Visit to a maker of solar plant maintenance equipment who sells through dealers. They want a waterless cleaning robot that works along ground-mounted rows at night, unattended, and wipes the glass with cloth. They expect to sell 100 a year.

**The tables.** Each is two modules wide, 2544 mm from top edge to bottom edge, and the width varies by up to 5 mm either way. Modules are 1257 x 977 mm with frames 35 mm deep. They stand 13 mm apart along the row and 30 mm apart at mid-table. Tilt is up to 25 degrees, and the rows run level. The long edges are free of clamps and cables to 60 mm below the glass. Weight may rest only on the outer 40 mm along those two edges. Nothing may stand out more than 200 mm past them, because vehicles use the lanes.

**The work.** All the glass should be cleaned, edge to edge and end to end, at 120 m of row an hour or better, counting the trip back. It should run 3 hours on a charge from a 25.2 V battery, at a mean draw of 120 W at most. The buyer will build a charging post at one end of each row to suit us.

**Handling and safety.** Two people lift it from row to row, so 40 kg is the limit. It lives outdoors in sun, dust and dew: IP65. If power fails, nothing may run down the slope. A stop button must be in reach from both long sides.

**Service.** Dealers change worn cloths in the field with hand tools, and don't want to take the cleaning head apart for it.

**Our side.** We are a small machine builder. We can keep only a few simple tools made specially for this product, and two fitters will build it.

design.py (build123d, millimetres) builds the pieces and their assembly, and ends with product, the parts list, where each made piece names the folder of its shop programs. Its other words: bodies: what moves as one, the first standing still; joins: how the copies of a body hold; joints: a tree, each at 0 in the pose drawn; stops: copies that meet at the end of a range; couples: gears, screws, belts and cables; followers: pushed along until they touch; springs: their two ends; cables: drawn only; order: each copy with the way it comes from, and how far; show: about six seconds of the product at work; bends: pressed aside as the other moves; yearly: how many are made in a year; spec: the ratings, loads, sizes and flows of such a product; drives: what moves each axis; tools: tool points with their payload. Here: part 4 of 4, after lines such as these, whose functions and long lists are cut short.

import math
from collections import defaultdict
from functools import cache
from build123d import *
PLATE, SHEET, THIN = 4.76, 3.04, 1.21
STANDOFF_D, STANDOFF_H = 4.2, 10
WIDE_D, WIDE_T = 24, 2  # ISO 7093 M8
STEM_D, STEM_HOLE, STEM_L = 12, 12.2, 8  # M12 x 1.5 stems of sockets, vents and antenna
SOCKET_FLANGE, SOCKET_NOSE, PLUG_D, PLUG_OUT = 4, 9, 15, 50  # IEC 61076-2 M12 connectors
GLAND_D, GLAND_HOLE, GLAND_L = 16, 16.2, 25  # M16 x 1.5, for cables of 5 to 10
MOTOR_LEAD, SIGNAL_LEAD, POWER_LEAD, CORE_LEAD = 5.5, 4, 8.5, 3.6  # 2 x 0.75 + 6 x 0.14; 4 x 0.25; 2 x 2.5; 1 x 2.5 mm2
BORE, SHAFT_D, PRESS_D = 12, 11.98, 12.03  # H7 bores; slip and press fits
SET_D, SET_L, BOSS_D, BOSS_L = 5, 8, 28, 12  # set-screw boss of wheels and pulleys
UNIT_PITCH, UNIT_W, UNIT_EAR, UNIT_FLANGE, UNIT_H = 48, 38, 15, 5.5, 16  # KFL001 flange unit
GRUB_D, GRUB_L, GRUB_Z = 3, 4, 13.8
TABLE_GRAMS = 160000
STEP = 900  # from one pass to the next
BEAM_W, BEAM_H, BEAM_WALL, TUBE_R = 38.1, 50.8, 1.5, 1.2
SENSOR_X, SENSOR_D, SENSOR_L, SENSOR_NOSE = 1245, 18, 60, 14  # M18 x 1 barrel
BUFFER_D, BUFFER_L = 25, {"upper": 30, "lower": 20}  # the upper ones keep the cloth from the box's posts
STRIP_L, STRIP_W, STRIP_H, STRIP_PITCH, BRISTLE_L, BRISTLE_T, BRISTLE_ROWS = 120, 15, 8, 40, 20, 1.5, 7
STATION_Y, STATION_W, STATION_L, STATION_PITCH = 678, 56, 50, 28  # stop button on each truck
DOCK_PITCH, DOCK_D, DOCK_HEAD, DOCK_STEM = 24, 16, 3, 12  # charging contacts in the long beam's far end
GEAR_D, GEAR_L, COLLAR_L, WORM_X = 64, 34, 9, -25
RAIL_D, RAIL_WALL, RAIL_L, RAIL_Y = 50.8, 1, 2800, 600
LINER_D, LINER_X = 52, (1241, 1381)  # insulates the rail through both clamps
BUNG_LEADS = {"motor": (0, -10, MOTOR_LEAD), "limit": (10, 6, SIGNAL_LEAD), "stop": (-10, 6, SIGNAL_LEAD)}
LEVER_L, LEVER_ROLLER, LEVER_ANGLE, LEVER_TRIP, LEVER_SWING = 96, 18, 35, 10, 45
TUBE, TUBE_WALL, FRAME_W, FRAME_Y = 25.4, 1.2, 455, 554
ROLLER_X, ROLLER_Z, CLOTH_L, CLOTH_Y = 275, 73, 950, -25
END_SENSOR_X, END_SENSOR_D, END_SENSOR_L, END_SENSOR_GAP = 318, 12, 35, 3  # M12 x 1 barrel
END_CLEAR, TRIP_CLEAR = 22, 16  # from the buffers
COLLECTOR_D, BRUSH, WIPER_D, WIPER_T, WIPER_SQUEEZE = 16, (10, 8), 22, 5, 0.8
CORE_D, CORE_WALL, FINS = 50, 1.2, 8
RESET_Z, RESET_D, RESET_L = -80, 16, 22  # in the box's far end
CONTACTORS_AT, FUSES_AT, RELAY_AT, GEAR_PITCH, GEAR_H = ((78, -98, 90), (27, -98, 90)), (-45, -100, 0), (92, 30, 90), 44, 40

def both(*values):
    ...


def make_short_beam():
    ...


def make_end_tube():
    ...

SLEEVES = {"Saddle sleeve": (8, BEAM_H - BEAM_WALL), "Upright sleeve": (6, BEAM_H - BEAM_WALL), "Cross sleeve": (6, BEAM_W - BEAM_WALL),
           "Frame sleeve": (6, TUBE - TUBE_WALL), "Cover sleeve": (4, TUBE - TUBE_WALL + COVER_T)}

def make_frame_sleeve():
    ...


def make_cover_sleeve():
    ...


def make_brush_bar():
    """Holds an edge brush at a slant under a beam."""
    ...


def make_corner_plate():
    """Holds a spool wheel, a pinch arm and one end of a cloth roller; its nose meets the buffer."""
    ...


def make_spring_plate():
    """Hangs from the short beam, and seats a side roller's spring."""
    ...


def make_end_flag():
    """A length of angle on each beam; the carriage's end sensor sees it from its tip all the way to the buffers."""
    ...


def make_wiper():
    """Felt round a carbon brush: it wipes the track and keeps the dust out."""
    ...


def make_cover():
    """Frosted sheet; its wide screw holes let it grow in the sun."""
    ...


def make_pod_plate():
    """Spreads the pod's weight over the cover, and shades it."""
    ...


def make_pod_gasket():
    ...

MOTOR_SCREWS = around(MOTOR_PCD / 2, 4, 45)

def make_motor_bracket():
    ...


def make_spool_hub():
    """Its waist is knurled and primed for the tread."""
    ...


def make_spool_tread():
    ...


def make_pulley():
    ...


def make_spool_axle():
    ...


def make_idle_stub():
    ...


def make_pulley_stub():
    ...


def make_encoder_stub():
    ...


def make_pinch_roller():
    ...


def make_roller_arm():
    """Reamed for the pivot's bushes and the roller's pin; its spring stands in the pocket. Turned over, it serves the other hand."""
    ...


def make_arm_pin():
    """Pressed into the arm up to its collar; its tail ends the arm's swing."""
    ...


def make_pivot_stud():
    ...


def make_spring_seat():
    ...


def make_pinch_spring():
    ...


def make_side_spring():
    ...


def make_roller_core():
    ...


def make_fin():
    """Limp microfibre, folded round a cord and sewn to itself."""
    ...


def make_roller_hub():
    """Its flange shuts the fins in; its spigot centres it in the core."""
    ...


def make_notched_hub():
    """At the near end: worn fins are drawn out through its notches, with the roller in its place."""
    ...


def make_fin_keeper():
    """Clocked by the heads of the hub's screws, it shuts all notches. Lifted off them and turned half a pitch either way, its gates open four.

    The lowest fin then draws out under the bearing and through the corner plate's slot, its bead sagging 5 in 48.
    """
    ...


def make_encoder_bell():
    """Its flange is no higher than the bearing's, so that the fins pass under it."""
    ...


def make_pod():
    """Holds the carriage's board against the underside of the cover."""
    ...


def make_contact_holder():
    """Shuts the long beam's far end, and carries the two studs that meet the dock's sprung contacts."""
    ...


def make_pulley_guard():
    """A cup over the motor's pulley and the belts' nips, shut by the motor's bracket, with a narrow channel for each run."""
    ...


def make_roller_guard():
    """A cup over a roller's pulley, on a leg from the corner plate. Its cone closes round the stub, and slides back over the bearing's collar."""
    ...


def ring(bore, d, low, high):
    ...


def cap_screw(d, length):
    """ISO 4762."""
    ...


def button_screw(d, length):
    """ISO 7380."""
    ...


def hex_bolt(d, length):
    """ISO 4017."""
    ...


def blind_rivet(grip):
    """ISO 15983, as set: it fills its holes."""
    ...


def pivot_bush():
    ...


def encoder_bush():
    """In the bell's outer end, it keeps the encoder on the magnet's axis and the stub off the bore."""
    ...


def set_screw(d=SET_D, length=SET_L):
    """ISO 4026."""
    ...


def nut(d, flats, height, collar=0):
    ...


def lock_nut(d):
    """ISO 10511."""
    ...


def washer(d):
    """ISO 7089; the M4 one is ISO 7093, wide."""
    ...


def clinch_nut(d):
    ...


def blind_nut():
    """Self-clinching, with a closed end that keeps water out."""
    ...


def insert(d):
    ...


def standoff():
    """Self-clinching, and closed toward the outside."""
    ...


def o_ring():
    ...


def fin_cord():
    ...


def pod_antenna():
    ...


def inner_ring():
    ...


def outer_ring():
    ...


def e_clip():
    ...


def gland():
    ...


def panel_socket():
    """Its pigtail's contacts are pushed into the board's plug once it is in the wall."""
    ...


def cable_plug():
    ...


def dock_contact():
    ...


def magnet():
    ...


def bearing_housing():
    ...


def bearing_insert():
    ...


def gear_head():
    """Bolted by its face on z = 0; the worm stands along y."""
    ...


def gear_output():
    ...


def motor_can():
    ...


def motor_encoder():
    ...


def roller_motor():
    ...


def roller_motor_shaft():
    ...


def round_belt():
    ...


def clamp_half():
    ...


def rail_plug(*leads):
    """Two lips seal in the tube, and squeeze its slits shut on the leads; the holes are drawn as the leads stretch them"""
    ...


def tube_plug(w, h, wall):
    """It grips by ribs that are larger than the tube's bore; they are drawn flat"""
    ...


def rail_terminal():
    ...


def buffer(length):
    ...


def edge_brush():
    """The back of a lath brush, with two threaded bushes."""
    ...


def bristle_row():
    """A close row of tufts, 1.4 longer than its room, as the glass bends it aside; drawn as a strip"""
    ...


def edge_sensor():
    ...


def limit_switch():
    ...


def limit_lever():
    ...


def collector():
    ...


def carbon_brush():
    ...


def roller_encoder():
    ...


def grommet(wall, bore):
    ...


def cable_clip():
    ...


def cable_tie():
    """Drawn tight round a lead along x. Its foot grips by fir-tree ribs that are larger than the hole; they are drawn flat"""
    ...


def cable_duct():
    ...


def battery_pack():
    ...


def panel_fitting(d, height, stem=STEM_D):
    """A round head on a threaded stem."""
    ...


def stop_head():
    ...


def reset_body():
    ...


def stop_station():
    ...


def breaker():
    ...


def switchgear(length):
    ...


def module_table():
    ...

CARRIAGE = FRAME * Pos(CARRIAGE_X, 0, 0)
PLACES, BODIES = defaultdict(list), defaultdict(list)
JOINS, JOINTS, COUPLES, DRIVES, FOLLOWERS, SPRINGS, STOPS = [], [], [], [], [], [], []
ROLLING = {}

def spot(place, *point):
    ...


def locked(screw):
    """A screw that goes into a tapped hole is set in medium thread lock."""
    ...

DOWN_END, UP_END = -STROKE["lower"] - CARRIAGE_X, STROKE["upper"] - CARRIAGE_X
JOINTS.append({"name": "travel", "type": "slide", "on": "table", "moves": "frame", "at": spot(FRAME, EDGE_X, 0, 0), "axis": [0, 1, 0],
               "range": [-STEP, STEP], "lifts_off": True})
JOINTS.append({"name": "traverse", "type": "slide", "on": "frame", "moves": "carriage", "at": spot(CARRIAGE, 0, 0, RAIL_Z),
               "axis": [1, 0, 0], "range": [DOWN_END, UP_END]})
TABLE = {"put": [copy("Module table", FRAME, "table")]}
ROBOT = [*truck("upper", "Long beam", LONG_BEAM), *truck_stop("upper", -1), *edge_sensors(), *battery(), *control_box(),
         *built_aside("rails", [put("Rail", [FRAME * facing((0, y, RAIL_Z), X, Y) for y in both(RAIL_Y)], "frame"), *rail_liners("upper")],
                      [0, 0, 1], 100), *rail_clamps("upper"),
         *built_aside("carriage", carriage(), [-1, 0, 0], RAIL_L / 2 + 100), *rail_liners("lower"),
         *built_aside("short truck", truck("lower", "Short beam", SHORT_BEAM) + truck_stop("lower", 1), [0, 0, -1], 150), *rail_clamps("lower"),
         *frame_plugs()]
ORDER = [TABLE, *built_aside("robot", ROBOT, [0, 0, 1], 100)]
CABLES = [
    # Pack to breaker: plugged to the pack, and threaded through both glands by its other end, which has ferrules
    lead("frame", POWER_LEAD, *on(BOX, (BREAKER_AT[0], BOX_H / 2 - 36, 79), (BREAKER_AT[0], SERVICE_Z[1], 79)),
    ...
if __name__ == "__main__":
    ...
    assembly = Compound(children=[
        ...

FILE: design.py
        *[place * make_end_tube() for place in PLACES["End tube"]],  # End tube
        *[place * make_cover_sleeve() for place in PLACES["Cover sleeve"]],  # Cover sleeve
        *[place * make_frame_sleeve() for place in PLACES["Frame sleeve"]],  # Frame sleeve
        *[place * make_pod() for place in PLACES["Pod"]],  # Pod
        *[place * make_pod_gasket() for place in PLACES["Pod gasket"]],  # Pod gasket
        *[place * make_cover() for place in PLACES["Cover"]],  # Cover
        *[place * make_pod_plate() for place in PLACES["Pod plate"]],  # Pod plate
        *[place * make_motor_bracket() for place in PLACES["Motor bracket"]],  # Motor bracket
        *[place * make_pulley() for place in PLACES["Pulley"]],  # Pulley
        *[place * make_corner_plate() for place in PLACES["Corner plate"]],  # Corner plate
        *[place * make_spool_hub() for place in PLACES["Spool hub"]],  # Spool hub
        *[place * make_spool_tread() for place in PLACES["Spool tread"]],  # Spool tread
        *[place * make_pinch_roller() for place in PLACES["Pinch roller"]],  # Pinch roller
        *[place * make_fin() for place in PLACES["Fin"]],  # Fin
        *[place * make_roller_core() for place in PLACES["Roller core"]],  # Roller core
        *[place * make_roller_hub() for place in PLACES["Roller hub"]],  # Roller hub
        *[place * make_encoder_stub() for place in PLACES["Encoder stub"]],  # Encoder stub
        *[place * make_pulley_stub() for place in PLACES["Pulley stub"]],  # Pulley stub
        *[place * make_encoder_bell() for place in PLACES["Encoder bell"]],  # Encoder bell
        *[place * make_spool_axle() for place in PLACES["Spool axle"]],  # Spool axle
        *[place * make_idle_stub() for place in PLACES["Idle stub"]],  # Idle stub
        *[place * make_short_beam() for place in PLACES["Short beam"]],  # Short beam
        *[place * make_roller_arm() for place in PLACES["Roller arm"]],  # Roller arm
        *[place * make_arm_pin() for place in PLACES["Arm pin"]],  # Arm pin
        *[place * make_pivot_stud() for place in PLACES["Pivot stud"]],  # Pivot stud
        *[place * make_spring_seat() for place in PLACES["Spring seat"]],  # Spring seat
        *[place * make_spring_plate() for place in PLACES["Spring plate"]],  # Spring plate
        *[place * make_pinch_spring() for place in PLACES["Pinch spring"]],  # Pinch spring
        *[place * make_side_spring() for place in PLACES["Side spring"]],  # Side spring
        *[place * make_end_flag() for place in PLACES["End flag"]],  # End flag
        *[place * make_wiper() for place in PLACES["Wiper"]],  # Wiper
        *[place * make_notched_hub() for place in PLACES["Notched hub"]],  # Notched hub
        *[place * make_fin_keeper() for place in PLACES["Fin keeper"]],  # Fin keeper
        *[place * make_pulley_guard() for place in PLACES["Pulley guard"]],  # Pulley guard
        *[place * make_contact_holder() for place in PLACES["Contact holder"]],  # Contact holder
        *[place * make_roller_guard() for place in PLACES["Roller guard"]],  # Roller guard
        *[place * make_brush_bar() for place in PLACES["Brush bar"]],  # Brush bar
        *[place * module_table() for place in PLACES["Module table"]],  # Module table
        *[place * tube_plug(BEAM_W, BEAM_H, BEAM_WALL) for place in PLACES["Beam plug"]],  # Beam plug
        *[place * bearing_housing() for place in PLACES["Bearing housing"]],  # Bearing housing
        *[place * bearing_insert() for place in PLACES["Bearing insert"]],  # Bearing insert
        *[place * gear_head() for place in PLACES["Travel gear head"]],  # Travel gear head
        *[place * motor_can() for place in PLACES["Travel motor"]],  # Travel motor
        *[place * motor_encoder() for place in PLACES["Travel encoder"]],  # Travel encoder
        *[place * gear_output() for place in PLACES["Travel output"]],  # Travel output
        *[place * set_screw(GRUB_D, GRUB_L) for place in PLACES["Grub screw with thread lock"]],  # Grub screw with thread lock
        *[place * set_screw() for place in PLACES["Set screw with thread lock"]],  # Set screw with thread lock
        *[place * outer_ring() for place in PLACES["Outer ring"]],  # Outer ring
        *[place * inner_ring() for place in PLACES["Inner ring"]],  # Inner ring
        *[place * e_clip() for place in PLACES["Clip"]],  # Clip
        *[place * buffer(BUFFER_L["upper"]) for place in PLACES["Buffer"]],  # Buffer
        *[place * buffer(BUFFER_L["lower"]) for place in PLACES["Short buffer"]],  # Short buffer
        *[place * edge_brush() for place in PLACES["Edge brush"]],  # Edge brush
        *[place * bristle_row() for place in PLACES["Bristle row"]],  # Bristle row
        *[place * clamp_half() for place in PLACES["Clamp half"]],  # Clamp half
        *[place * edge_sensor() for place in PLACES["Edge sensor"]],  # Edge sensor
        *[place * nut(SENSOR_D, 24, 4) for place in PLACES["Sensor nut"]],  # Sensor nut
        *[place * cable_clip() for place in PLACES["Cable clip"]],  # Cable clip
        *[place * cable_tie() for place in PLACES["Cable tie"]],  # Cable tie
        *[place * cable_duct() for place in PLACES["Cable duct"]],  # Cable duct
        *[place * blind_nut() for place in PLACES["Blind nut"]],  # Blind nut
        *[place * battery_pack() for place in PLACES["Battery pack"]],  # Battery pack
        *[place * gland() for place in PLACES["Gland"]],  # Gland
        *[place * nut(GLAND_D, 22, 5) for place in PLACES["Gland nut"]],  # Gland nut
        *[place * nut(STEM_D, 17, 5) for place in PLACES["Panel nut"]],  # Panel nut
        *[place * panel_socket() for place in PLACES["Charge socket"]],  # Charge socket
        *[place * cable_plug() for place in PLACES["Charge plug"]],  # Charge plug
        *[place * panel_socket() for place in PLACES["Motor socket"]],  # Motor socket
        *[place * cable_plug() for place in PLACES["Motor plug"]],  # Motor plug
        *[place * panel_socket() for place in PLACES["Signal socket"]],  # Signal socket
        *[place * cable_plug() for place in PLACES["Signal plug"]],  # Signal plug
        *[place * panel_socket() for place in PLACES["Power socket"]],  # Power socket
        *[place * cable_plug() for place in PLACES["Power plug"]],  # Power plug
        *[place * dock_contact() for place in PLACES["Dock contact"]],  # Dock contact
        *[place * panel_fitting(24, 12, GLAND_D) for place in PLACES["Relief vent"]],  # Relief vent
        *[place * standoff() for place in PLACES["Standoff"]],  # Standoff
        *[place * panel_fitting(44, 14) for place in PLACES["Antenna"]],  # Antenna
        *[place * panel_fitting(17, 7) for place in PLACES["Vent"]],  # Vent
        *[place * switchgear(60) for place in PLACES["Contactor"]],  # Contactor
        *[place * switchgear(86) for place in PLACES["Fuse block"]],  # Fuse block
        *[place * switchgear(76) for place in PLACES["Safety relay"]],  # Safety relay
        *[place * reset_body() for place in PLACES["Reset button"]],  # Reset button
        *[place * ring(0, 11.8, 0, 2.5) for place in PLACES["Reset button cap"]],  # Reset button cap
        *[place * nut(RESET_D, 19, 3) for place in PLACES["Reset button nut"]],  # Reset button nut
        *[place * button_screw(4, 10) for place in PLACES["Sealing screw"]],  # Sealing screw
        *[place * breaker() for place in PLACES["Breaker"]],  # Breaker
        *[place * o_ring() for place in PLACES["O-ring"]],  # O-ring
        *[place * rail_terminal() for place in PLACES["Rail terminal"]],  # Rail terminal
        *[place * rail_plug(*BUNG_LEADS) for place in PLACES["Rail plug"]],  # Rail plug
        *[place * rail_plug("motor") for place in PLACES["Far rail plug"]],  # Far rail plug
        *[place * limit_switch() for place in PLACES["Limit switch"]],  # Limit switch
        *[place * limit_lever() for place in PLACES["Limit lever"]],  # Limit lever
        *[place * tube_plug(TUBE, TUBE, TUBE_WALL) for place in PLACES["Frame plug"]],  # Frame plug
        *[place * pod_antenna() for place in PLACES["Pod antenna"]],  # Pod antenna
        *[place * roller_motor() for place in PLACES["Roller motor"]],  # Roller motor
        *[place * roller_motor_shaft() for place in PLACES["Roller motor shaft"]],  # Roller motor shaft
        *[place * gear_head() for place in PLACES["Traverse gear head"]],  # Traverse gear head
        *[place * motor_can() for place in PLACES["Traverse motor"]],  # Traverse motor
        *[place * motor_encoder() for place in PLACES["Traverse encoder"]],  # Traverse encoder
        *[place * gear_output() for place in PLACES["Traverse output"]],  # Traverse output
        *[place * fin_cord() for place in PLACES["Fin cord"]],  # Fin cord
        *[place * magnet() for place in PLACES["Magnet"]],  # Magnet
        *[place * encoder_bush() for place in PLACES["Encoder bush"]],  # Encoder bush
        *[place * roller_encoder() for place in PLACES["Roller encoder"]],  # Roller encoder
        *[place * grommet(PLATE, 5) for place in PLACES["Grommet"]],  # Grommet
        *[place * grommet(BEAM_WALL, MOTOR_LEAD) for place in PLACES["Beam grommet"]],  # Beam grommet
        *[place * pivot_bush() for place in PLACES["Pivot bush"]],  # Pivot bush
        *[place * ring(RAIL_D, LINER_D, 0, LINER_X[1] - LINER_X[0]) for place in PLACES["Rail liner"]],  # Rail liner
        *[place * ring(0, END_SENSOR_D, -END_SENSOR_L, 0) for place in PLACES["End sensor"]],  # End sensor
        *[place * nut(END_SENSOR_D, 17, 4) for place in PLACES["End sensor nut"]],  # End sensor nut
        *[place * blind_rivet(PLATE + BEAM_WALL) for place in PLACES["Beam rivet"]],  # Beam rivet
        *[place * blind_rivet(PLATE + TUBE_WALL) for place in PLACES["Frame rivet"]],  # Frame rivet
        *[place * blind_rivet(SHEET + BEAM_WALL) for place in PLACES["Bar rivet"]],  # Bar rivet
        *[place * collector() for place in PLACES["Collector"]],  # Collector
        *[place * carbon_brush() for place in PLACES["Carbon brush"]],  # Carbon brush
        *[place * nut(COLLECTOR_D, 21, 5) for place in PLACES["Collector nut"]],  # Collector nut
        *[place * round_belt() for place in PLACES["Belt"]],  # Belt
        *[place * stop_station() for place in PLACES["Stop station"]],  # Stop station
        *[place * stop_head() for place in PLACES["Stop station head"]],  # Stop station head
        *[place * cap_screw(6, 20) for place in PLACES["Bolt M6x20"]],  # Bolt M6x20
        *[place * cap_screw(6, 25) for place in PLACES["Bolt M6x25"]],  # Bolt M6x25
        *[place * cap_screw(6, 40) for place in PLACES["Bolt M6x40"]],  # Bolt M6x40
        *[place * cap_screw(6, 45) for place in PLACES["Bolt M6x45 with nylon patch"]],  # Bolt M6x45 with nylon patch
        *[place * cap_screw(6, 50) for place in PLACES["Bolt M6x50"]],  # Bolt M6x50
        *[place * cap_screw(6, 60) for place in PLACES["Bolt M6x60"]],  # Bolt M6x60
        *[place * cap_screw(6, 60) for place in PLACES["Bolt M6x60 with thread lock"]],  # Bolt M6x60 with thread lock
        *[place * cap_screw(6, 65) for place in PLACES["Bolt M6x65"]],  # Bolt M6x65
        *[place * cap_screw(6, 80) for place in PLACES["Bolt M6x80 with thread lock"]],  # Bolt M6x80 with thread lock
        *[place * cap_screw(6, 85) for place in PLACES["Bolt M6x85 with thread lock"]],  # Bolt M6x85 with thread lock
        *[place * cap_screw(6, 20) for place in PLACES["Bolt M6x20 with thread lock"]],  # Bolt M6x20 with thread lock
        *[place * cap_screw(6, 65) for place in PLACES["Bolt M6x65 with thread lock"]],  # Bolt M6x65 with thread lock
        *[place * hex_bolt(8, 70) for place in PLACES["Hex bolt M8x70"]],  # Hex bolt M8x70
        *[place * hex_bolt(4, 16) for place in PLACES["Hex bolt M4x16 with nylon patch"]],  # Hex bolt M4x16 with nylon patch
        *[place * button_screw(4, 8) for place in PLACES["Button screw M4x8 with nylon patch"]],  # Button screw M4x8 with nylon patch
        *[place * cap_screw(8, 70) for place in PLACES["Bolt M8x70 with thread lock"]],  # Bolt M8x70 with thread lock
        *[place * button_screw(4, 16) for place in PLACES["Button screw M4x16 with nylon patch"]],  # Button screw M4x16 with nylon patch
        *[place * button_screw(4, 35) for place in PLACES["Button screw M4x35"]],  # Button screw M4x35
        *[place * button_screw(6, 12) for place in PLACES["Button screw M6x12 with thread lock"]],  # Button screw M6x12 with thread lock
        *[place * button_screw(6, 20) for place in PLACES["Button screw M6x20 with thread lock"]],  # Button screw M6x20 with thread lock
        *[place * button_screw(6, 55) for place in PLACES["Button screw M6x55"]],  # Button screw M6x55
        *[place * clinch_nut(4) for place in PLACES["Clinch nut M4"]],  # Clinch nut M4
        *[place * clinch_nut(6) for place in PLACES["Clinch nut M6"]],  # Clinch nut M6
        *[place * insert(3) for place in PLACES["Insert M3"]],  # Insert M3
        *[place * insert(4) for place in PLACES["Insert M4"]],  # Insert M4
        *[place * lock_nut(4) for place in PLACES["Lock nut M4"]],  # Lock nut M4
        *[place * lock_nut(6) for place in PLACES["Lock nut M6"]],  # Lock nut M6
        *[place * lock_nut(8) for place in PLACES["Lock nut M8"]],  # Lock nut M8
        *[place * cap_screw(3, 16) for place in PLACES["Screw M3x16 with thread lock"]],  # Screw M3x16 with thread lock
        *[place * cap_screw(3, 35) for place in PLACES["Screw M3x35 with thread lock"]],  # Screw M3x35 with thread lock
        *[place * cap_screw(3, 6) for place in PLACES["Screw M3x6 with nylon patch"]],  # Screw M3x6 with nylon patch
        *[place * cap_screw(4, 35) for place in PLACES["Screw M4x35 with nylon patch"]],  # Screw M4x35 with nylon patch
        *[place * cap_screw(4, 40) for place in PLACES["Screw M4x40 with thread lock"]],  # Screw M4x40 with thread lock
        *[place * cap_screw(5, 12) for place in PLACES["Screw M5x12 with thread lock"]],  # Screw M5x12 with thread lock
        *[place * washer(4) for place in PLACES["Washer M4"]],  # Washer M4
        *[place * washer(6) for place in PLACES["Washer M6"]],  # Washer M6
        *[place * washer(8) for place in PLACES["Washer M8"]],  # Washer M8
        *[place * ring(8.4, WIDE_D, 0, WIDE_T) for place in PLACES["Wide washer"]],  # Wide washer
    ])


def made(name, material, finish, **more):
    return {name: {"folder": name.lower().replace(" ", "_"), "material": material, "finish": finish, **more}}


def bought(name, sold_as, finish, material, grams, *threads, **more):
    return {name: {"bought": sold_as, "finish": finish, "material": material, "grams": grams,
                   **({"threads": list(threads)} if threads else {}), **more}}


def thread(d, pitch, start, end, male=False):
    return {"male": male, "d": d, "pitch": pitch, "from": list(start), "to": list(end)}


def tapped(d, pitch, points, depth):
    return [thread(d, pitch, (*p, 0), (*p, depth)) for p in points]


def gearmotor_parts(kind, sold_as, can, grams):
    collar = GEAR_L + COLLAR_L / 2
    return {**bought(f"{kind} gear head", sold_as, "aluminium", "aluminium A380", 230,
                     *tapped(6, 1, [(x, 0) for x in both(UNIT_PITCH / 2)], 13)),
            **bought(f"{kind} motor", sold_as, can, "steel DC01", grams), **bought(f"{kind} encoder", sold_as, WHITE_PLASTIC, "PA6", 25),
            **bought(f"{kind} output", sold_as, "steel", "steel C45", 95, thread(SET_D, 0.8, (-13, 0, collar), (-BORE / 2, 0, collar)))}


def connector(kind, rating):
    nose = ((0, 0, SOCKET_FLANGE + 1), (0, 0, SOCKET_FLANGE + SOCKET_NOSE))
    return {**bought(f"{kind} socket", f"M12 panel connector with pigtail, {rating}, IP67", BLACK_PLASTIC, "PA6", 10, STEM_THREAD,
                     thread(STEM_D, 1, *nose, True)),
            **bought(f"{kind} plug", f"M12 cable plug, {rating}, IP67", BLACK_PLASTIC, "PA6", 14, thread(STEM_D, 1, *nose))}


def standard(prefix, norm):
    return {name: {"bought": f"{norm} {name.removeprefix(prefix).split()[0]}", "finish": "stainless steel",
                   "material": "stainless steel 304"} for name in PLACES if name.startswith(prefix + " M")}


EXTRUDED, MACHINED, BENT, SHAFTING = "aluminium 6063-T6", "aluminium 6061-T6", "aluminium 5052-H32", "stainless steel 303"
WHITE, WHITE_PLASTIC, BLACK_PLASTIC, ANODISED, BRIGHT = "#f4f3ee paint", "#f5f5f2 plastic", "#22262b plastic", "aluminium", "stainless steel"
STEM_THREAD = thread(STEM_D, 1.5, (0, 0, 0), (0, 0, -STEM_L), True)
UNIT = "KFL001 flange bearing unit, sealed, set-screw insert"
BALL_BEARING = "ball bearing 6001-2RS 12 x 28 x 8, rubber seals, greased for life"
SWITCH = f"roller lever limit switch IP67 24 V 3 A, 2 NC with positive opening, trips at {LEVER_TRIP} deg"
COLLECTOR = "sprung carbon brush collector 24 V 15 A in insulating holder"
STATION = "emergency stop button station 2 NC 24 V 3 A IP65, two cable entries, through terminals"
RESET = "momentary push button 16 mm 2 NO 24 V 2 A IP67"
BATTERY_RANGE = "operating range 70 to 125%"  # of switchgear that the pack feeds directly
LATH = "lath brush 124 x 15, two rows of 0.15 mm nylon 20 long, UV-stable, two M4 bushes"
RIVET = "ISO 15983 blind rivet 4.8 x 12"
PLANETARY = "planetary gear motor 24 V 60 W 18:1 170 rpm 2.6 N m, thermal cut-out 120 C, suppressed, IP65"

product = {
    "name": "Solar panel cleaning robot",
    "yearly": 100,
    "pieces": {
        **made("Rail", "stainless steel 304", BRIGHT),
        **made("Long beam", EXTRUDED, WHITE), **made("Short beam", EXTRUDED, WHITE), **made("End tube", EXTRUDED, WHITE),
        **made("Side tube", EXTRUDED, WHITE),
        **made("Saddle plate", MACHINED, WHITE), **made("Corner plate", MACHINED, ANODISED), **made("Box post", MACHINED, "#2b2f33 paint"),
        **{name: made(name, MACHINED, ANODISED)[name] for name in SLEEVES},
        **made("Clamp plate", BENT, WHITE), **made("Switch plate", MACHINED, WHITE), **made("Sensor plate", MACHINED, ANODISED),
        **made("Motor bracket", BENT, WHITE),
        **made("Box body", BENT, WHITE), **made("Box door", BENT, WHITE), **made("Door gasket", "foam", "black foam"),
        **made("Door pillar", MACHINED, ANODISED),
        **made("Wheel hub", MACHINED, ANODISED), **made("Tyre", "TPU", "#c4c6c8 plastic"), **made("Spool hub", MACHINED, ANODISED),
        **made("Spool tread", "TPU", WHITE_PLASTIC),
        **made("Drive axle", SHAFTING, BRIGHT), **made("Truck axle", SHAFTING, BRIGHT), **made("Spool axle", SHAFTING, BRIGHT),
        **made("Roller stud", MACHINED, ANODISED),
        **made("Idle stub", SHAFTING, BRIGHT), **made("Pulley stub", SHAFTING, BRIGHT), **made("Encoder stub", SHAFTING, BRIGHT),
        **made("Motor adapter", MACHINED, ANODISED), **made("Pulley", MACHINED, ANODISED), **made("Roller hub", MACHINED, ANODISED),
        **made("Side roller", "acetal (POM)", WHITE_PLASTIC), **made("Pinch roller", "acetal (POM)", WHITE_PLASTIC),
        **made("Roller core", EXTRUDED, ANODISED), **made("Fin", "fabric", "#f1e6c8 fabric", flexible=True),
        **made("Cover", "acrylic", "#bcc0c7 plastic"), **made("Pod plate", "acrylic", "#fbfcfc plastic"),
        **made("Pod", "ASA", WHITE_PLASTIC), **made("Pod gasket", "foam", "black foam"),
        **made("Encoder bell", MACHINED, WHITE),
        **made("Battery case", EXTRUDED, WHITE), **made("Battery cap", "ABS V0", "#d9dadc paint"),
        **made("Battery head", "ABS V0", "#22262b paint"),
        **made("Battery gasket", "rubber EPDM", "black rubber"), **made("Pack cradle", "foam", "black foam"),
        **made("Roller arm", MACHINED, ANODISED), **made("Arm pin", MACHINED, ANODISED), **made("Pivot stud", SHAFTING, BRIGHT),
        **made("Spring seat", MACHINED, ANODISED), **made("Spring plate", MACHINED, WHITE),
        **made("Pinch spring", "stainless steel 304", BRIGHT), **made("Side spring", "stainless steel 304", BRIGHT),
        **made("End flag", EXTRUDED, ANODISED), **made("Wiper", "felt", "grey felt"),
        **made("Notched hub", MACHINED, ANODISED), **made("Fin keeper", MACHINED, ANODISED),
        **made("Pulley guard", "ASA", WHITE_PLASTIC), **made("Contact holder", "ASA", WHITE_PLASTIC),
        **made("Roller guard", "ASA", BLACK_PLASTIC), **made("Brush bar", MACHINED, ANODISED),
        **made("Drive board", "FR4", "green plastic"),
        **bought("Module table", "thin-film solar modules 1257 x 977 x 35 on purlins", "#55678f paint", "glass", TABLE_GRAMS, prop=True),
        **gearmotor_parts("Travel", "worm gear motor 24 V 30 W 60:1 48 rpm 3 N m, self-locking, Hall encoder, suppressed, IP65",
                          "#2b2f33 paint", 430),
        **gearmotor_parts("Traverse", "worm gear motor 24 V 30 W 40:1 75 rpm 1.9 N m, spring-applied brake 0.12 N m 24 V 5 W, Hall encoder, "
                          "thermal cut-outs 100 C in the brake's lead and 120 C in the winding's, suppressed, IP65", "zinc steel", 520),
        **bought("Roller motor", PLANETARY, "zinc steel", "steel DC01", 950, *tapped(5, 0.8, MOTOR_SCREWS, 11)),
        **bought("Roller motor shaft", PLANETARY, "steel", "steel C45", 70),
        **bought("Bearing housing", UNIT, "zinc", "zinc", 42),
        **bought("Bearing insert", UNIT, "steel", "stainless steel 420", 20, thread(GRUB_D, 0.5, (0, 9.5, GRUB_Z), (0, BORE / 2, GRUB_Z))),
        **{name: {"bought": BALL_BEARING, "finish": "steel", "material": "bearing steel 100Cr6"} for name in ("Outer ring", "Inner ring")},
        "Clip": {"bought": "DIN6799 9", "material": "stainless spring steel 301"},
        **bought("Belt", "round polyurethane belt 6 mm, endless, 740 long, fitted with 8% stretch", "#e9dfc4 plastic", "TPU", 27),
        **bought("Clamp half", "DIN 3015-1 pipe clamp half, group 6, 52", WHITE_PLASTIC, "PP", 30),
        **bought("Rail liner", "rigid heat-shrink sleeve 60, wall 0.6, UV-stable", WHITE_PLASTIC, "PVC", 18),
        **bought("Pivot bush", "flanged plain bearing 10 x 12 x 7, dry-running polymer", "#4a5058 plastic", "acetal (POM)", 0.6),
        **bought("Encoder bush", "sleeve plain bearing 12 x 16 x 10, dry-running polymer", "#4a5058 plastic", "acetal (POM)", 1.2),
        **bought("End sensor", "inductive proximity sensor M12, all metals, range 6 mm, 24 V 10 mA, NPN NC, side lead, IP67", "nickel",
                 "brass C360", 20, thread(END_SENSOR_D, 1, (0, 0, 0), (0, 0, -END_SENSOR_L), True)),
        **bought("End sensor nut", "lock nut M12x1", "nickel", "brass C360", 4, thread(END_SENSOR_D, 1, (0, 0, 0), (0, 0, 4))),
        **bought("Beam rivet", RIVET, BRIGHT, "stainless steel 304", 2, set=True),
        **bought("Frame rivet", RIVET, BRIGHT, "stainless steel 304", 2, set=True),
        **bought("Bar rivet", "ISO 15983 blind rivet 4.8 x 10", BRIGHT, "stainless steel 304", 2, set=True),
        **bought("Rail plug", "slit sealing bung for 50.8 tube and three leads of 5.5, 4 and 4, IP66", WHITE_PLASTIC, "rubber EPDM", 32),
        **bought("Far rail plug", "slit sealing bung for 50.8 tube and one lead of 5.5, IP66", WHITE_PLASTIC, "rubber EPDM", 32),
        **bought("Beam plug", "ribbed tube plug 38.1 x 50.8", WHITE_PLASTIC, "LDPE", 9),
        **bought("Frame plug", "ribbed tube plug 25.4 x 25.4", WHITE_PLASTIC, "LDPE", 3),
        **bought("Rail terminal", "pipe band clamp with screw terminal 2.5 mm2, 25 A", BRIGHT, "stainless steel 304", 25),
        **bought("Buffer", "rubber buffer 25 x 30, M6 female", "black rubber", "rubber EPDM", 22, thread(6, 1, (0, 0, 0), (0, 0, 9))),
        **bought("Short buffer", "rubber buffer 25 x 20, M6 female", "black rubber", "rubber EPDM", 16, thread(6, 1, (0, 0, 0), (0, 0, 9))),
        **bought("Edge brush", LATH, BLACK_PLASTIC, "PP", 18, *tapped(4, 0.7, [(x, 0) for x in both(STRIP_PITCH / 2)], STRIP_H)),
        **bought("Bristle row", LATH, BLACK_PLASTIC, "PA6", 2, flexible=True),
        **bought("Edge sensor", "photoelectric distance sensor M18, 24 V 30 mA, NPN, IP67", "nickel", "brass C360", 40,
                 thread(SENSOR_D, 1, (0, 0, 0), (0, 0, SENSOR_L - 8), True)),
        **bought("Sensor nut", "lock nut M18x1", "nickel", "brass C360", 7, thread(SENSOR_D, 1, (0, 0, 0), (0, 0, 4))),
        **bought("Limit switch", SWITCH, "#9fb0c8 plastic", "PBT-GF30", 70),
        **bought("Limit lever", SWITCH, BRIGHT, "stainless steel 304", 30),
        **bought("Collector", COLLECTOR, BLACK_PLASTIC, "bakelite", 18, thread(COLLECTOR_D, 1, (0, 0, 0), (0, 0, -30), True)),
        **bought("Carbon brush", COLLECTOR, "#3a3430 paint", "copper", 8),
        **bought("Collector nut", "lock nut M16x1", BLACK_PLASTIC, "PA6", 2, thread(COLLECTOR_D, 1, (0, 0, 0), (0, 0, 5))),
        **bought("Roller encoder", "non-contact magnetic encoder 36 mm, 24 V 30 mA, IP67", ANODISED, "aluminium 6061-T6", 55),
        **bought("Magnet", "disc magnet 6 x 3, N35SH, diametrically magnetised", "nickel", "NdFeB", 0.65),
        **bought("Battery pack",
                 "lithium-ion battery 25.2 V 20 Ah 7S4P with protection (BMS 30 A, charge port 5 A behind a diode), thermistor and keyed plugs",
                 "#2f5fa8 plastic",
                 "PVC", 2150),
        **connector("Charge", "T-coded, 2-pole 63 V 12 A"), **connector("Power", "L-coded, 63 V 16 A, 2.5 mm2"),
        **connector("Motor", "Y-coded, 8-pole 30 V 6 A"), **connector("Signal", "A-coded, 4-pole 60 V 4 A"),
        **bought("Dock contact", "charging contact stud 16 mm, M4, nickel-plated, 10 A", "nickel", "brass C360", 6,
                 thread(4, 0.7, (0, 0, 0), (0, 0, -DOCK_STEM), True)),
        **bought("Antenna", "puck antenna 2.4 GHz, M12 stem", WHITE_PLASTIC, "ASA", 25, STEM_THREAD),
        **bought("Vent", "membrane vent plug M12x1.5", BLACK_PLASTIC, "PA6", 3, STEM_THREAD),
        **bought("Relief vent", "battery vent M16x1.5 with O-ring, IP67, breathing membrane that bursts at 0.3 bar", BLACK_PLASTIC,
                 "PA6 V0", 6, thread(GLAND_D, 1.5, (0, 0, 0), (0, 0, -STEM_L), True)),
        "Gland": {"bought": "GLAND M16", "finish": BLACK_PLASTIC},
        **bought("Gland nut", "gland lock nut M16x1.5", BLACK_PLASTIC, "PA6", 2, thread(GLAND_D, 1.5, (0, 0, 0), (0, 0, 5))),
        **bought("Panel nut", "lock nut M12x1.5", BLACK_PLASTIC, "PA6", 1, thread(STEM_D, 1.5, (0, 0, 0), (0, 0, 5))),
        **bought("Stop station", STATION, WHITE_PLASTIC, "PC", 90, *tapped(6, 1, [(x, 0) for x in both(STATION_PITCH / 2)], 9)),
        **bought("Stop station head", STATION, "#c8554a plastic", "PA6", 8),
        **bought("Reset button", RESET, BRIGHT, "stainless steel 304", 14, thread(RESET_D, 1, (0, 0, 0), (0, 0, -12), True)),
        **bought("Reset button cap", RESET, "#2f5fa8 plastic", "PA6", 1),
        **bought("Reset button nut", "lock nut M16x1", "nickel", "brass C360", 3, thread(RESET_D, 1, (0, 0, 0), (0, 0, 3))),
        **bought("Safety relay", f"two-channel safety relay 24 V 1.2 W, {BATTERY_RANGE}, monitored manual reset, feedback loop, 2 NO 3 A, "
                 "for panel mounting",
                 "#e6c229 plastic", "PA6 V0", 120, *tapped(4, 0.7, [(x, 0) for x in both(GEAR_PITCH / 2)], 10)),
        **bought("Breaker", "rocker circuit breaker and main switch, 2-pole 24 V 20 A, IP65, with flange gasket", "#4a5058 plastic",
                 "PA6 V0", 45),
        **bought("Contactor", f"contactor 2-pole 30 A, two NC mirror contacts, coil 24 V 2 W with suppressor diode, {BATTERY_RANGE}",
                 BLACK_PLASTIC, "PA6 V0", 130, *tapped(4, 0.7, [(x, 0) for x in both(GEAR_PITCH / 2)], 10)),
        **bought("Fuse block", "blade fuse block 24 V, 2 x 10 A, 1 x 15 A and 1 x 2 A on its own feed, with negative bus", BLACK_PLASTIC,
                 "PBT-GF30 V0", 90,
                 *tapped(4, 0.7, [(x, 0) for x in both(GEAR_PITCH / 2)], 10)),
        **bought("Grommet", "grommet 10 x 5 for 5 mm plate", "black rubber", "rubber EPDM", 1),
        **bought("Beam grommet", "membrane grommet IP67 for a 10 mm hole in 1.5 mm sheet, seals on leads of 4 to 6", "black rubber", "rubber EPDM", 1),
        **bought("Cable clip", "self-adhesive cable clip 30 x 7", WHITE_PLASTIC, "PA6", 2),
        **bought("Cable tie", "push-mount cable tie, fir-tree foot for a 4.8 hole in 1 to 5 mm, UV-stable", BLACK_PLASTIC, "PA6", 0.6),
        **bought("Cable duct", "cable trunking 25 x 25 on self-adhesive foam tape", WHITE_PLASTIC, "PVC", 95),
        **standard("Bolt", "ISO4762"), **standard("Screw", "ISO4762"), **standard("Button screw", "ISO7380"),
        **standard("Hex bolt", "ISO4017"), **bought("Wide washer", "ISO 7093 wide washer M8", BRIGHT, "stainless steel 304", 6),

        **standard("Lock nut", "ISO10511"), **standard("Washer", "ISO7089"), **standard("Clinch nut", "CLINCH"),
        **bought("Blind nut", "self-clinching blind nut M6", BRIGHT, "stainless steel 304", 4, thread(6, 1, (0, 0, -0.9), (0, 0, 8.5))),
        **bought("Washer M4", "ISO 7093 wide washer M4", BRIGHT, "stainless steel 304", 0.6),
        locked("Set screw"): {"bought": "ISO4026 M5x8", "material": "stainless steel 304"},
        locked("Grub screw"): {"bought": "ISO4026 M3x4", "material": "stainless steel 304"},
        **bought("Standoff", "self-clinching blind standoff M3x10", BRIGHT, "stainless steel 304", 1,
                 thread(3, 0.5, (0, 0, STANDOFF_H), (0, 0, STANDOFF_H - 6))),
        **bought("Sealing screw", "button head sealing screw M4x10, O-ring under the head, with thread lock", BRIGHT, "stainless steel 304",
                 1.3,
                 thread(4, 0.7, (0, 0, 0), (0, 0, -10), True)),
        **bought("Fin cord", "hard keder cord 5 mm", WHITE_PLASTIC, "HDPE", 18),
        **bought("Pod antenna", "self-adhesive antenna 2.4 GHz 40 x 15 with U.FL lead", BLACK_PLASTIC, "PET", 1),
        "O-ring": {"bought": "ORING 7x1.5", "material": "rubber EPDM"},
        "Insert M3": {"bought": "INSERT M3x4"}, "Insert M4": {"bought": "INSERT M4x6"},
    },
    "bodies": dict(BODIES),
    "joins": JOINS,
    "joints": JOINTS,
    "couples": COUPLES,
    "followers": FOLLOWERS,
    "springs": SPRINGS,
    "bends": [[f"Fin-{k + 1}", "Module table-1"] for k in range(2 * FINS)],
    "drives": DRIVES,
    "stops": [{"joint": "traverse", "at": DOWN_END, "between": ["Corner plate-1", "Short buffer-1"]},
              {"joint": "traverse", "at": UP_END, "between": ["Corner plate-3", "Buffer-1"]}, *STOPS],
    "tools": [{"on": "Roller core-1", "at": spot(CARRIAGE, -ROLLER_X, CLOTH_Y, ROLLER_Z), "payload_kg": 0}],
    # Supply: 25.2 V from the pack (30 A protection), through the 20 A breaker and two contactors in series to the fuse block.
    #   Travel and traverse take turns, so the peak is 19 A. The dock contacts charge the pack with 29.4 V, 4 A.
    # Fuse 4, 2 A, ahead of the contactors: board 2's standby socket and the safety relay. Both stop buttons lie in both of its channels.
    #   It closes again only when the reset button is pressed and let go, and only if a mirror contact of each contactor shows it open.
    #   Its first output feeds both coils (0.17 A), in series with both limit switches and board 2's coil output. Each of these cuts every
    #   drive, and the traverse brakes close. While it is held, the reset button bridges the limit switches, to back the carriage off.
    #   Board 2's safety socket reads the second output and the other mirror contacts: it tries them before each run, and after a stop
    #   or an over-travel it keeps the coils off until it is given a new start.
    #   Parked, rails, sensors and boards 1 and 3 are dead; the relay takes 1.2 W, and board 2 sleeps on 0.2 W and wakes by its clock.
    # Fuse 1, 10 A: board 1. Its two bridges (3.2 A each) drive the upper truck's motors.
    #   Inputs: the inner edge sensors and the upper limit switch's second contact.
    # Fuse 2, 10 A: board 2. Its two bridges drive the lower truck's motors, through the rails' bores.
    #   Inputs: the outer edge sensors and the lower limit switch's second contact.
    # Fuse 3, 15 A: the near rail is plus, the far rail minus; two collectors on each feed board 3 with 13 A at most.
    #   Its bridges drive the traverse motors, its brake output (0.4 A) their brakes, and its switch (cut off at 6 A) the roller motor.
    #   Inputs: the roller encoder and both end sensors, which end a pass and give the zero without the radio.
    # Each board makes 5 V, 1 A (gate driver; Hall encoders, through the motor leads) and 3.3 V, 1 A (controller) from a store
    #   behind a diode, which lasts 0.13 s, and gives its sensors and brakes 25.2 V, 1 A.
    #   It reads the pack's voltage, and pulses its motors and brakes to a mean of 24 V at most.
    #   Boards 1 and 2 are linked by wire, board 3 by radio; spare sockets stay empty.
    "cables": CABLES,
    # In the shop the cables are drawn in before the door, the battery's caps and the pod are shut
    "order": ORDER,
    # It wipes downhill only, the way the cloth sweeps: down, one step toward the dock, up the unwiped strip with the rollers standing, and down
    "show": [{"move": {"traverse": DOWN_END + END_CLEAR, "roller motor": 1080}, "seconds": 1.2},
             {"move": {"travel": STEP, **{joint: round(math.degrees(2 * STEP / d)) for joint, d in ROLLING.items()}, "roller motor": 2520},
              "seconds": 1.6},
             {"move": {"traverse": UP_END - END_CLEAR}, "seconds": 2},
             {"move": {"traverse": DOWN_END + END_CLEAR, "roller motor": 5040}, "seconds": 2.6}],
    "spec": {"grams": 40000, "volts": 25.2, "watts": 120, "ip": 65, "run_hours": 3, "use": "outdoor"},
}
